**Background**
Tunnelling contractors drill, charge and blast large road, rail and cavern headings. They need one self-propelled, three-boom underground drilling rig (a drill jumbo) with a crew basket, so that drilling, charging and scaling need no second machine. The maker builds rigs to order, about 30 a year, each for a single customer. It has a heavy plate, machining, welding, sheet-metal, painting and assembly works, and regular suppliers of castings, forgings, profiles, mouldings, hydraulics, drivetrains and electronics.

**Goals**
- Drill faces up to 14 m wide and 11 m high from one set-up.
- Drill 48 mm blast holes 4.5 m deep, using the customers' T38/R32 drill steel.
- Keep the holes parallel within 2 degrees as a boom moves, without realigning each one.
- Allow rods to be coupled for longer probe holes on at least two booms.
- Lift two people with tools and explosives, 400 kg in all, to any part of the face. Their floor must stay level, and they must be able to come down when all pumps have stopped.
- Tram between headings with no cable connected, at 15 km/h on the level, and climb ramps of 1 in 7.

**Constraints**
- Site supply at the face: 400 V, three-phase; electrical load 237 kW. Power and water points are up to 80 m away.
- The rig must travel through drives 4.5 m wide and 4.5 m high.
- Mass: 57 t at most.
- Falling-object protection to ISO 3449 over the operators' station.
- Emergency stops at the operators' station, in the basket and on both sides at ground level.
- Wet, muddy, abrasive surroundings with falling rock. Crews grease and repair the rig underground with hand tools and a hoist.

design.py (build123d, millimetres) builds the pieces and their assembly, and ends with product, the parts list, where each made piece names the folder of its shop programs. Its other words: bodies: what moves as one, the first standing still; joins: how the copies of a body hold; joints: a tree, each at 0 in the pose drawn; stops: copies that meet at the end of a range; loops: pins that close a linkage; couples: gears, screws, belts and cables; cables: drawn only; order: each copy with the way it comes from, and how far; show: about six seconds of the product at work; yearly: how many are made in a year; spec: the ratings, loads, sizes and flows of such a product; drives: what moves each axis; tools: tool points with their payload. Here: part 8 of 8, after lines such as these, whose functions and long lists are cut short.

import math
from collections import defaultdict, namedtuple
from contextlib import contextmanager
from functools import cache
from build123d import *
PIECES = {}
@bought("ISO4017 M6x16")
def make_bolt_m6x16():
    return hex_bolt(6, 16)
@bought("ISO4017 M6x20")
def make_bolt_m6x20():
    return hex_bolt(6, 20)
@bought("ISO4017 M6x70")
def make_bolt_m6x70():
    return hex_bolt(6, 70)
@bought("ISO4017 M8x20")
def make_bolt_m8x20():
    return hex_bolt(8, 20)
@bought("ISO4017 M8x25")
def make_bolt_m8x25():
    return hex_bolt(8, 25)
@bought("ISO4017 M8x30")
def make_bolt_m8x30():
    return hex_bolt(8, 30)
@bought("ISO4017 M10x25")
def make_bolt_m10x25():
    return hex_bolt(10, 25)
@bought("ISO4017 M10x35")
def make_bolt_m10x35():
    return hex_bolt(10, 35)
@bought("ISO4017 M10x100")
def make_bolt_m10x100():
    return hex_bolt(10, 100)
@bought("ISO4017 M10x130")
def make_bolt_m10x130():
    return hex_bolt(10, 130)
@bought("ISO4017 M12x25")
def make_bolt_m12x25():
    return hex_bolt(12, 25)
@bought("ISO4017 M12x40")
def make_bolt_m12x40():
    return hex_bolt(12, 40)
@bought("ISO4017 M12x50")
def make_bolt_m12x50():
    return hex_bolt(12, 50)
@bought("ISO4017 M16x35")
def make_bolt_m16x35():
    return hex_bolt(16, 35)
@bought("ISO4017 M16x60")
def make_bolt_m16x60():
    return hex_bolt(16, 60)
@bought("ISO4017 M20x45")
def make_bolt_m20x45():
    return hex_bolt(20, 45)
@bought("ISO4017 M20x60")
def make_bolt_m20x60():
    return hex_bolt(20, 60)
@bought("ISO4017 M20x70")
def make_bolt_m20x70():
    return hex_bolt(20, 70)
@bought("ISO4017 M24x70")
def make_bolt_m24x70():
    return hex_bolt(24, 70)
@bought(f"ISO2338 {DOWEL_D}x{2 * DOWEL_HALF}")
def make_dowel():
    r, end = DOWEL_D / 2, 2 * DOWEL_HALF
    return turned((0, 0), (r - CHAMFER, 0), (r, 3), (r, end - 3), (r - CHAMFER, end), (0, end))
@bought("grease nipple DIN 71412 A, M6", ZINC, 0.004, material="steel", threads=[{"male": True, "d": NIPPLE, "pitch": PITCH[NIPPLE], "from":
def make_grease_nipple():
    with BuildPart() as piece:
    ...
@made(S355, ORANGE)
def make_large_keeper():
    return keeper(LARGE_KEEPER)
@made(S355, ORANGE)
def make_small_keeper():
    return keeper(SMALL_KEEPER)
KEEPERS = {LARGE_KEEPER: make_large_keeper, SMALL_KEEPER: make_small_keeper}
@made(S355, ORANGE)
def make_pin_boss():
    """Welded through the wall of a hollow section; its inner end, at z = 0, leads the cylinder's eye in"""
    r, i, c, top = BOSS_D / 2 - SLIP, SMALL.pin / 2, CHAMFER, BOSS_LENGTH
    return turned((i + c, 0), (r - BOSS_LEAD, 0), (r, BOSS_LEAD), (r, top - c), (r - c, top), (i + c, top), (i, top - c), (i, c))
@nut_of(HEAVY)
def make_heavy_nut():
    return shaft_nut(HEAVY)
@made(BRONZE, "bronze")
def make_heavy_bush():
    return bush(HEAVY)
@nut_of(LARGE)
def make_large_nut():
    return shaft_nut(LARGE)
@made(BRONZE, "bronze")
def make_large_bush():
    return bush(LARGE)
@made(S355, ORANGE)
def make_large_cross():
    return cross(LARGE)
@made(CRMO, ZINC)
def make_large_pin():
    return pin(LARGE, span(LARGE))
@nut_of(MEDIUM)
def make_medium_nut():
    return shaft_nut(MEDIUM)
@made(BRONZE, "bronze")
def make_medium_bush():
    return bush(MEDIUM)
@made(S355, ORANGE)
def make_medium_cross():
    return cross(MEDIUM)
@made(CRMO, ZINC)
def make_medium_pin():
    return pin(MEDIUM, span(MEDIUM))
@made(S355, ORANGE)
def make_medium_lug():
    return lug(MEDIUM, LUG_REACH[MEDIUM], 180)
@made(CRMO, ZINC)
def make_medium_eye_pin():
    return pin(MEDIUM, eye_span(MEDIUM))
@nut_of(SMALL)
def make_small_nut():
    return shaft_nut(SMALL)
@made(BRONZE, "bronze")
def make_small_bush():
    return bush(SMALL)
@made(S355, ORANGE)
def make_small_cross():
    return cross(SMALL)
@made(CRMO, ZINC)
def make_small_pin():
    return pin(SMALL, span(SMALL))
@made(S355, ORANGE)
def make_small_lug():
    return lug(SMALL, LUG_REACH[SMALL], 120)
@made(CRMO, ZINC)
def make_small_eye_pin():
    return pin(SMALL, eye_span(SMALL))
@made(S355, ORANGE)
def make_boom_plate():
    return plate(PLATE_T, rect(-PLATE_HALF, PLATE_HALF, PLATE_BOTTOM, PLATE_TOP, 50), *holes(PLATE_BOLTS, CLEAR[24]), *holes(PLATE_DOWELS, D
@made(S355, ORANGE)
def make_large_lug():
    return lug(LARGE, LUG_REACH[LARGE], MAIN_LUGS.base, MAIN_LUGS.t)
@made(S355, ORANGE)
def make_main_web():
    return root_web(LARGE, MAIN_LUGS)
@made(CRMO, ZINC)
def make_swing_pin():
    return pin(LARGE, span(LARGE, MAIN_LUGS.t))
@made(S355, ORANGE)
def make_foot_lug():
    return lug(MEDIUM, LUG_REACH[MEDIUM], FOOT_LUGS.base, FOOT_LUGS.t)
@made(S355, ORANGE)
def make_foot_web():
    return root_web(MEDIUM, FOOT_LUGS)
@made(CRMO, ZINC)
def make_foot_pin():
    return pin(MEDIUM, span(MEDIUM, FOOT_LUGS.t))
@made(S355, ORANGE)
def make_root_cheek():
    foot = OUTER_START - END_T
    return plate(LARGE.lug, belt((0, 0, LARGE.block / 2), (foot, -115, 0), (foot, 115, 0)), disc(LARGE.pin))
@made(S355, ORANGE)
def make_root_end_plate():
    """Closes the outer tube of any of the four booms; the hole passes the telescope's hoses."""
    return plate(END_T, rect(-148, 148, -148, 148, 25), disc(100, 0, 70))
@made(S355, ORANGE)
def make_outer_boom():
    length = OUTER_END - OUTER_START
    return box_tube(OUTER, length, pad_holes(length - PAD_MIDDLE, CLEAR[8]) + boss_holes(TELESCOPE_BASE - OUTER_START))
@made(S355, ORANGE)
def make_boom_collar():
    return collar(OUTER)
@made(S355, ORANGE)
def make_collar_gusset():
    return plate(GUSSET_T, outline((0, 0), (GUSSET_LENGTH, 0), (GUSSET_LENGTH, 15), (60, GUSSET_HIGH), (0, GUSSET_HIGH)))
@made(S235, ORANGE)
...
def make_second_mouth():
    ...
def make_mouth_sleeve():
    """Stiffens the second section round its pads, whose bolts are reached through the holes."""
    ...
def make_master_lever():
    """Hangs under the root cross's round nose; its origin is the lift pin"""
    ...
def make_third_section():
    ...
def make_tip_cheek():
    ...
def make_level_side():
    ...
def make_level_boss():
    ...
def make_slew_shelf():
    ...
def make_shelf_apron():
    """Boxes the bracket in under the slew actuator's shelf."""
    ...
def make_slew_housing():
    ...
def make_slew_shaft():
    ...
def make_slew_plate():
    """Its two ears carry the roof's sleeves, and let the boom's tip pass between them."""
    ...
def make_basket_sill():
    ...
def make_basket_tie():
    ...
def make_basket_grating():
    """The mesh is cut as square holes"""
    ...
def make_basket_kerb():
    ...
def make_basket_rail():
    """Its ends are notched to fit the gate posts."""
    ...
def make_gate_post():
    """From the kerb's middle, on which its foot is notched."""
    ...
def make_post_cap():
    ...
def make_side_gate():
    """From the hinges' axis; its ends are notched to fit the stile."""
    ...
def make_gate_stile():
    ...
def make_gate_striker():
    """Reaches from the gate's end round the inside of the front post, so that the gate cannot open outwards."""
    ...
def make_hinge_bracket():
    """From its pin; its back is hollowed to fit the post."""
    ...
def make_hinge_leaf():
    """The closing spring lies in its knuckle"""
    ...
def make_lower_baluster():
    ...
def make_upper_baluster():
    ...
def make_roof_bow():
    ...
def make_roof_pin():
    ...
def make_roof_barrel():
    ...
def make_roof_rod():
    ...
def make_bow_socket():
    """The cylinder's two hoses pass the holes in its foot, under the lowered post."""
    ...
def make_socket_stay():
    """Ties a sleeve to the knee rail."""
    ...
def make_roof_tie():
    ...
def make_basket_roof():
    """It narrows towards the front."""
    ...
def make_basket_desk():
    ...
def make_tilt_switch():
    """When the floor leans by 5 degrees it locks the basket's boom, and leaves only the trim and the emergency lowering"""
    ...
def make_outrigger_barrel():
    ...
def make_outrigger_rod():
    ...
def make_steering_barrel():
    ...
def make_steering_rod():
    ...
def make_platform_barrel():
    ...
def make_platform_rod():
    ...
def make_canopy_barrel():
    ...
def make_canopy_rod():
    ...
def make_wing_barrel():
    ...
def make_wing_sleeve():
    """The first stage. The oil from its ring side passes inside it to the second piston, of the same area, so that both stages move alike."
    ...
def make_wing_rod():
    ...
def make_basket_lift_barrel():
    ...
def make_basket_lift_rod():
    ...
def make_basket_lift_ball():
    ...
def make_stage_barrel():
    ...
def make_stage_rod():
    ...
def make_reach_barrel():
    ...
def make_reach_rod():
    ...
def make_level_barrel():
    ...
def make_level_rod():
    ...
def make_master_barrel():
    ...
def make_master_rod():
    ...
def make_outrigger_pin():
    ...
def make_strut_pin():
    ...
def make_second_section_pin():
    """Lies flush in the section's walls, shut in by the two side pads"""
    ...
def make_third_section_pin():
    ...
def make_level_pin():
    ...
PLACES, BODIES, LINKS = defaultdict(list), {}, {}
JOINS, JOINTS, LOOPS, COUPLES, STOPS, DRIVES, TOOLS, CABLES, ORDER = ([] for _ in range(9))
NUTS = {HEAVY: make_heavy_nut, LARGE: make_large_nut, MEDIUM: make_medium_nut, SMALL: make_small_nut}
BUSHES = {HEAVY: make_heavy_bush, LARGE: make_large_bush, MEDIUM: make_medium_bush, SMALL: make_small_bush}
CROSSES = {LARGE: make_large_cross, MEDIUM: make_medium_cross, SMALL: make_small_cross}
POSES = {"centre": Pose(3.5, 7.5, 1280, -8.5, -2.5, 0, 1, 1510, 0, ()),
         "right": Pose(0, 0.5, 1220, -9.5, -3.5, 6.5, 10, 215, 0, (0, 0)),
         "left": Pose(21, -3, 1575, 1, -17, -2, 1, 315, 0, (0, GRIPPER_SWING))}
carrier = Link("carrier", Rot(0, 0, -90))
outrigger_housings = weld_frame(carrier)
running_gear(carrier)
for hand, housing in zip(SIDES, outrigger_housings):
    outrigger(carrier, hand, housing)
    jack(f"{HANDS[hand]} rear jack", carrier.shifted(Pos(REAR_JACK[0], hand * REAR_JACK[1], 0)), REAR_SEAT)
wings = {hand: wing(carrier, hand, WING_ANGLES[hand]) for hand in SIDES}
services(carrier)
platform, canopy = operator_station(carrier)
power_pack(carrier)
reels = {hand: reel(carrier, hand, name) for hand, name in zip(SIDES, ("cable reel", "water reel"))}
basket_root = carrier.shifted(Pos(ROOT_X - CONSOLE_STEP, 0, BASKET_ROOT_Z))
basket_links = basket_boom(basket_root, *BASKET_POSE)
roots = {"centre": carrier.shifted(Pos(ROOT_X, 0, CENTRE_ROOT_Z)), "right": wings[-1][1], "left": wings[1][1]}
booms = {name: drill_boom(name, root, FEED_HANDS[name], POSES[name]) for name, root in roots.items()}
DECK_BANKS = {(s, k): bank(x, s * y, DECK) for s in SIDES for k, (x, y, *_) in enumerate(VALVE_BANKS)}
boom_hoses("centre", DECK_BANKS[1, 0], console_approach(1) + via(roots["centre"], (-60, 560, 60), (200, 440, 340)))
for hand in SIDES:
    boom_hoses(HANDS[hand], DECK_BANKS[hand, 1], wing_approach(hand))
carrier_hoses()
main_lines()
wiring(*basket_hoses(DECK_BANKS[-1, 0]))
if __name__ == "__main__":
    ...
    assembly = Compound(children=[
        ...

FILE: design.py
        *[place * make_console_upper_front() for place in PLACES["Console upper front"]],  # Console upper front
        *[place * make_console_side() for place in PLACES["Console side"]],  # Console side
        *[place * make_console_cheek() for place in PLACES["Console cheek"]],  # Console cheek
        *[place * make_arm_side() for place in PLACES["Arm side"]],  # Arm side
        *[place * make_arm_belly() for place in PLACES["Arm belly"]],  # Arm belly
        *[place * make_arm_back() for place in PLACES["Arm back"]],  # Arm back
        *[place * make_arm_lug() for place in PLACES["Arm lug"]],  # Arm lug
        *[place * make_arm_rib() for place in PLACES["Arm rib"]],  # Arm rib
        *[place * make_arm_boss() for place in PLACES["Arm boss"]],  # Arm boss
        *[place * make_link_side() for place in PLACES["Link side"]],  # Link side
        *[place * make_riser_front() for place in PLACES["Riser front"]],  # Riser front
        *[place * make_riser_back() for place in PLACES["Riser back"]],  # Riser back
        *[place * make_riser_skin() for place in PLACES["Riser skin"]],  # Riser skin
        *[place * make_riser_web() for place in PLACES["Riser web"]],  # Riser web
        *[place * make_riser_gusset() for place in PLACES["Riser gusset"]],  # Riser gusset
        *[place * make_riser_brace() for place in PLACES["Riser brace"]],  # Riser brace
        *[place * make_wing_lug() for place in PLACES["Wing lug"]],  # Wing lug
        *[place * make_rail_rib() for place in PLACES["Rail rib"]],  # Rail rib
        *[place * make_lamp_stalk() for place in PLACES["Lamp stalk"]],  # Lamp stalk
        *[place * make_wing_pin() for place in PLACES["Wing pin"]],  # Wing pin
        *[place * make_first_section() for place in PLACES["First section"]],  # First section
        *[place * make_basket_collar() for place in PLACES["Basket collar"]],  # Basket collar
        *[place * make_first_mouth() for place in PLACES["First mouth"]],  # First mouth
        *[place * make_second_section() for place in PLACES["Second section"]],  # Second section
        *[place * make_second_mouth() for place in PLACES["Second mouth"]],  # Second mouth
        *[place * make_mouth_sleeve() for place in PLACES["Mouth sleeve"]],  # Mouth sleeve
        *[place * make_master_lever() for place in PLACES["Master lever"]],  # Master lever
        *[place * make_third_section() for place in PLACES["Third section"]],  # Third section
        *[place * make_tip_cheek() for place in PLACES["Tip cheek"]],  # Tip cheek
        *[place * make_level_side() for place in PLACES["Level side"]],  # Level side
        *[place * make_level_boss() for place in PLACES["Level boss"]],  # Level boss
        *[place * make_slew_shelf() for place in PLACES["Slew shelf"]],  # Slew shelf
        *[place * make_shelf_apron() for place in PLACES["Shelf apron"]],  # Shelf apron
        *[place * make_slew_housing() for place in PLACES["Slew housing"]],  # Slew housing
        *[place * make_slew_shaft() for place in PLACES["Slew shaft"]],  # Slew shaft
        *[place * make_slew_plate() for place in PLACES["Slew plate"]],  # Slew plate
        *[place * make_basket_sill() for place in PLACES["Basket sill"]],  # Basket sill
        *[place * make_basket_tie() for place in PLACES["Basket tie"]],  # Basket tie
        *[place * make_basket_grating() for place in PLACES["Basket grating"]],  # Basket grating
        *[place * make_basket_kerb() for place in PLACES["Basket kerb"]],  # Basket kerb
        *[place * make_basket_rail() for place in PLACES["Basket rail"]],  # Basket rail
        *[place * make_gate_post() for place in PLACES["Gate post"]],  # Gate post
        *[place * make_post_cap() for place in PLACES["Post cap"]],  # Post cap
        *[place * make_side_gate() for place in PLACES["Side gate"]],  # Side gate
        *[place * make_gate_stile() for place in PLACES["Gate stile"]],  # Gate stile
        *[place * make_gate_striker() for place in PLACES["Gate striker"]],  # Gate striker
        *[place * make_hinge_bracket() for place in PLACES["Hinge bracket"]],  # Hinge bracket
        *[place * make_hinge_leaf() for place in PLACES["Hinge leaf"]],  # Hinge leaf
        *[place * make_lower_baluster() for place in PLACES["Lower baluster"]],  # Lower baluster
        *[place * make_upper_baluster() for place in PLACES["Upper baluster"]],  # Upper baluster
        *[place * make_roof_bow() for place in PLACES["Roof bow"]],  # Roof bow
        *[place * make_roof_pin() for place in PLACES["Roof pin"]],  # Roof pin
        *[place * make_roof_barrel() for place in PLACES["Roof barrel"]],  # Roof barrel
        *[place * make_roof_rod() for place in PLACES["Roof rod"]],  # Roof rod
        *[place * make_bow_socket() for place in PLACES["Bow socket"]],  # Bow socket
        *[place * make_socket_stay() for place in PLACES["Socket stay"]],  # Socket stay
        *[place * make_roof_tie() for place in PLACES["Roof tie"]],  # Roof tie
        *[place * make_basket_roof() for place in PLACES["Basket roof"]],  # Basket roof
        *[place * make_basket_desk() for place in PLACES["Basket desk"]],  # Basket desk
        *[place * make_tilt_switch() for place in PLACES["Tilt switch"]],  # Tilt switch
        *[place * make_outrigger_barrel() for place in PLACES["Outrigger barrel"]],  # Outrigger barrel
        *[place * make_outrigger_rod() for place in PLACES["Outrigger rod"]],  # Outrigger rod
        *[place * make_steering_barrel() for place in PLACES["Steering barrel"]],  # Steering barrel
        *[place * make_steering_rod() for place in PLACES["Steering rod"]],  # Steering rod
        *[place * make_platform_barrel() for place in PLACES["Platform barrel"]],  # Platform barrel
        *[place * make_platform_rod() for place in PLACES["Platform rod"]],  # Platform rod
        *[place * make_canopy_barrel() for place in PLACES["Canopy barrel"]],  # Canopy barrel
        *[place * make_canopy_rod() for place in PLACES["Canopy rod"]],  # Canopy rod
        *[place * make_wing_barrel() for place in PLACES["Wing barrel"]],  # Wing barrel
        *[place * make_wing_sleeve() for place in PLACES["Wing sleeve"]],  # Wing sleeve
        *[place * make_wing_rod() for place in PLACES["Wing rod"]],  # Wing rod
        *[place * make_basket_lift_barrel() for place in PLACES["Basket lift barrel"]],  # Basket lift barrel
        *[place * make_basket_lift_rod() for place in PLACES["Basket lift rod"]],  # Basket lift rod
        *[place * make_basket_lift_ball() for place in PLACES["Basket lift ball"]],  # Basket lift ball
        *[place * make_stage_barrel() for place in PLACES["Stage barrel"]],  # Stage barrel
        *[place * make_stage_rod() for place in PLACES["Stage rod"]],  # Stage rod
        *[place * make_reach_barrel() for place in PLACES["Reach barrel"]],  # Reach barrel
        *[place * make_reach_rod() for place in PLACES["Reach rod"]],  # Reach rod
        *[place * make_level_barrel() for place in PLACES["Level barrel"]],  # Level barrel
        *[place * make_level_rod() for place in PLACES["Level rod"]],  # Level rod
        *[place * make_master_barrel() for place in PLACES["Master barrel"]],  # Master barrel
        *[place * make_master_rod() for place in PLACES["Master rod"]],  # Master rod
        *[place * make_outrigger_pin() for place in PLACES["Outrigger pin"]],  # Outrigger pin
        *[place * make_strut_pin() for place in PLACES["Strut pin"]],  # Strut pin
        *[place * make_second_section_pin() for place in PLACES["Second section pin"]],  # Second section pin
        *[place * make_third_section_pin() for place in PLACES["Third section pin"]],  # Third section pin
        *[place * make_level_pin() for place in PLACES["Level pin"]],  # Level pin
    ])

product = {
    "name": "UJ33 three-boom tunnelling jumbo",
    "yearly": 30,

    "pieces": PIECES,
    "bodies": BODIES,
    "joins": JOINS,
    "joints": JOINTS,
    "stops": STOPS,
    "loops": LOOPS,
    "couples": COUPLES,
    "drives": DRIVES,
    "tools": TOOLS,
    # Supply rails; the controls are hydraulic, so the booms have no encoders
    #   400 V, 3 phases, 420 A: trailing cable, window and cleat in the left reel, slip rings, 64 mm cable, three 240 mm2 cores, 500 A main breaker with its handle in the hood's right side
    #   earth: the trailing cable's earth cores end on the cabinet's bar, which is bonded to door and frame, and to the motors by their cables
    #   24 V, 40 A: the charger behind the breaker, two 125 Ah batteries in series and the engine's alternator; every load hangs on the isolator's fuse box
    #   oil at 210 bar (relief at 250), 3 x 215 l/min: dip pipes, 70 mm hoses, pump sets, 32 mm hoses to the banks, 42 and 60 mm returns to the filter
    #   oil for tramming, 100 l/min: the engine's pump, a DN16 hose to the brake block, and from there to steering unit, pedals and the carrier's bank
    #   oil in an emergency, 5 l/min: the 24 V pump on the right deck, or its hand lever, from its own dip pipe and a DN19 suction hose into the basket's bank and the pressure line of the others
    #   water at 17 bar, 18 m3/h: right reel, swivel, 50 mm hose, water pump, 42 mm hose to the flushing valves; air at 8 bar joins it there
    #   fuel: two DN6 lines from the filler's pick-up to the engine; coolant: two 50 mm hoses to the radiator
    #   hose ends, the oil cooler's lines, the brake block's drain, and the throttle's and the gear selector's cables are left out
    # What each load hangs on
    #   pump motors, 3 x 75 kW, 135 A: a star-delta starter each, three 50 mm2 cores from the breaker, 30 mm cable to the motor; started from the operator's panel by a 12 mm cable
    #   engine's starter: the isolator and its fuse, 16 mm leads, and the key on the operator's panel; emergency pump, 100 A: a 12 mm lead
    #   every cylinder, actuator and reel drive: a section of a valve bank and two hoses; the levers' pilot lines work the banks
    #   head cylinders: in series with the lift cylinders; a section on each link line trims the feed's direction
    #   basket: its levers and the ground valve both work its bank, by the keyed selector; its level cylinder hangs on the master cylinder, and a section trims that loop by two DN6 hoses
    #   basket's roof: a section of its bank, relieved at 30 bar, and two DN6 hoses to each cylinder
    #   tilt switch on the basket's desk: in series with the ground valve's lock valve (24 V, 1 A), from the dump valves' chain; 9 mm cables
    #   rod grippers: a section of each wing's bank and two DN6 hoses, through the rear gripper to the front one; a sequence valve closes the jaw once the arm is in
    #   rock drills: five compact DN16 hoses each (percussion, rotation, flushing), from the bank over manifold and drum
    #   brakes: counterbalance valves on cylinders and actuators; the axles' discs by the pedal and the accumulators, and by springs for parking, as in the reel drives
    #   stop buttons (both skirts, desk, basket): two channels in series to the safety relay, with its reset on the operator's panel; 9 mm cables
    #   safety relay: one contact feeds the interlock board (J1), one its enable (J2), one the five dump valves and the engine's run relay (4.5 A)
    #   interlock board: oil level on J3, oil temperature on J4; its relay feeds the starters' coils (J5 to J7, 0.3 A each) and the panel's oil lamp (J8)
    #   ten lamps, 40 W each: the switch on the operator's panel, and 9 mm cables to nose, canopy and right riser
    "cables": CABLES,
    "order": ORDER,
    "show": [
        {"move": {"left wing": -12, "left swing": -12, "left lift": 14, "left head swing": 12, "left head tilt": -14, "left telescope": -500,
                  "right wing": -14, "right swing": -12, "right lift": 8, "right head swing": 15, "right head tilt": 1, "right dump": -10, "right telescope": -200,
                  "centre swing": 6, "centre lift": -8, "centre head swing": -7, "centre head tilt": 8, "centre telescope": -300,
                  "basket swing": -6, "basket lift": 8, "basket first stage": -700, "basket second stage": -600, "basket slew": -20}, "seconds": 2},
        {"move": {"basket roof": -400, "left front gripper": -GRIPPER_SWING, "left roll": -60, "right roll": 50, "centre roll": -25, "left extension": 1100, "right extension": 1000, "centre extension": 250}, "seconds": 1},
        {"move": {f"{name} {joint}": end for name in POSES for joint, end in (("feed", 4800), ("rotation", 1440))}, "seconds": 2, "steady": True},
        {"move": {f"{name} feed": 0 for name in POSES}, "seconds": 1},
    ],
    "spec": {"grams": 51000000, "volts": 400, "watts": 237000},
}
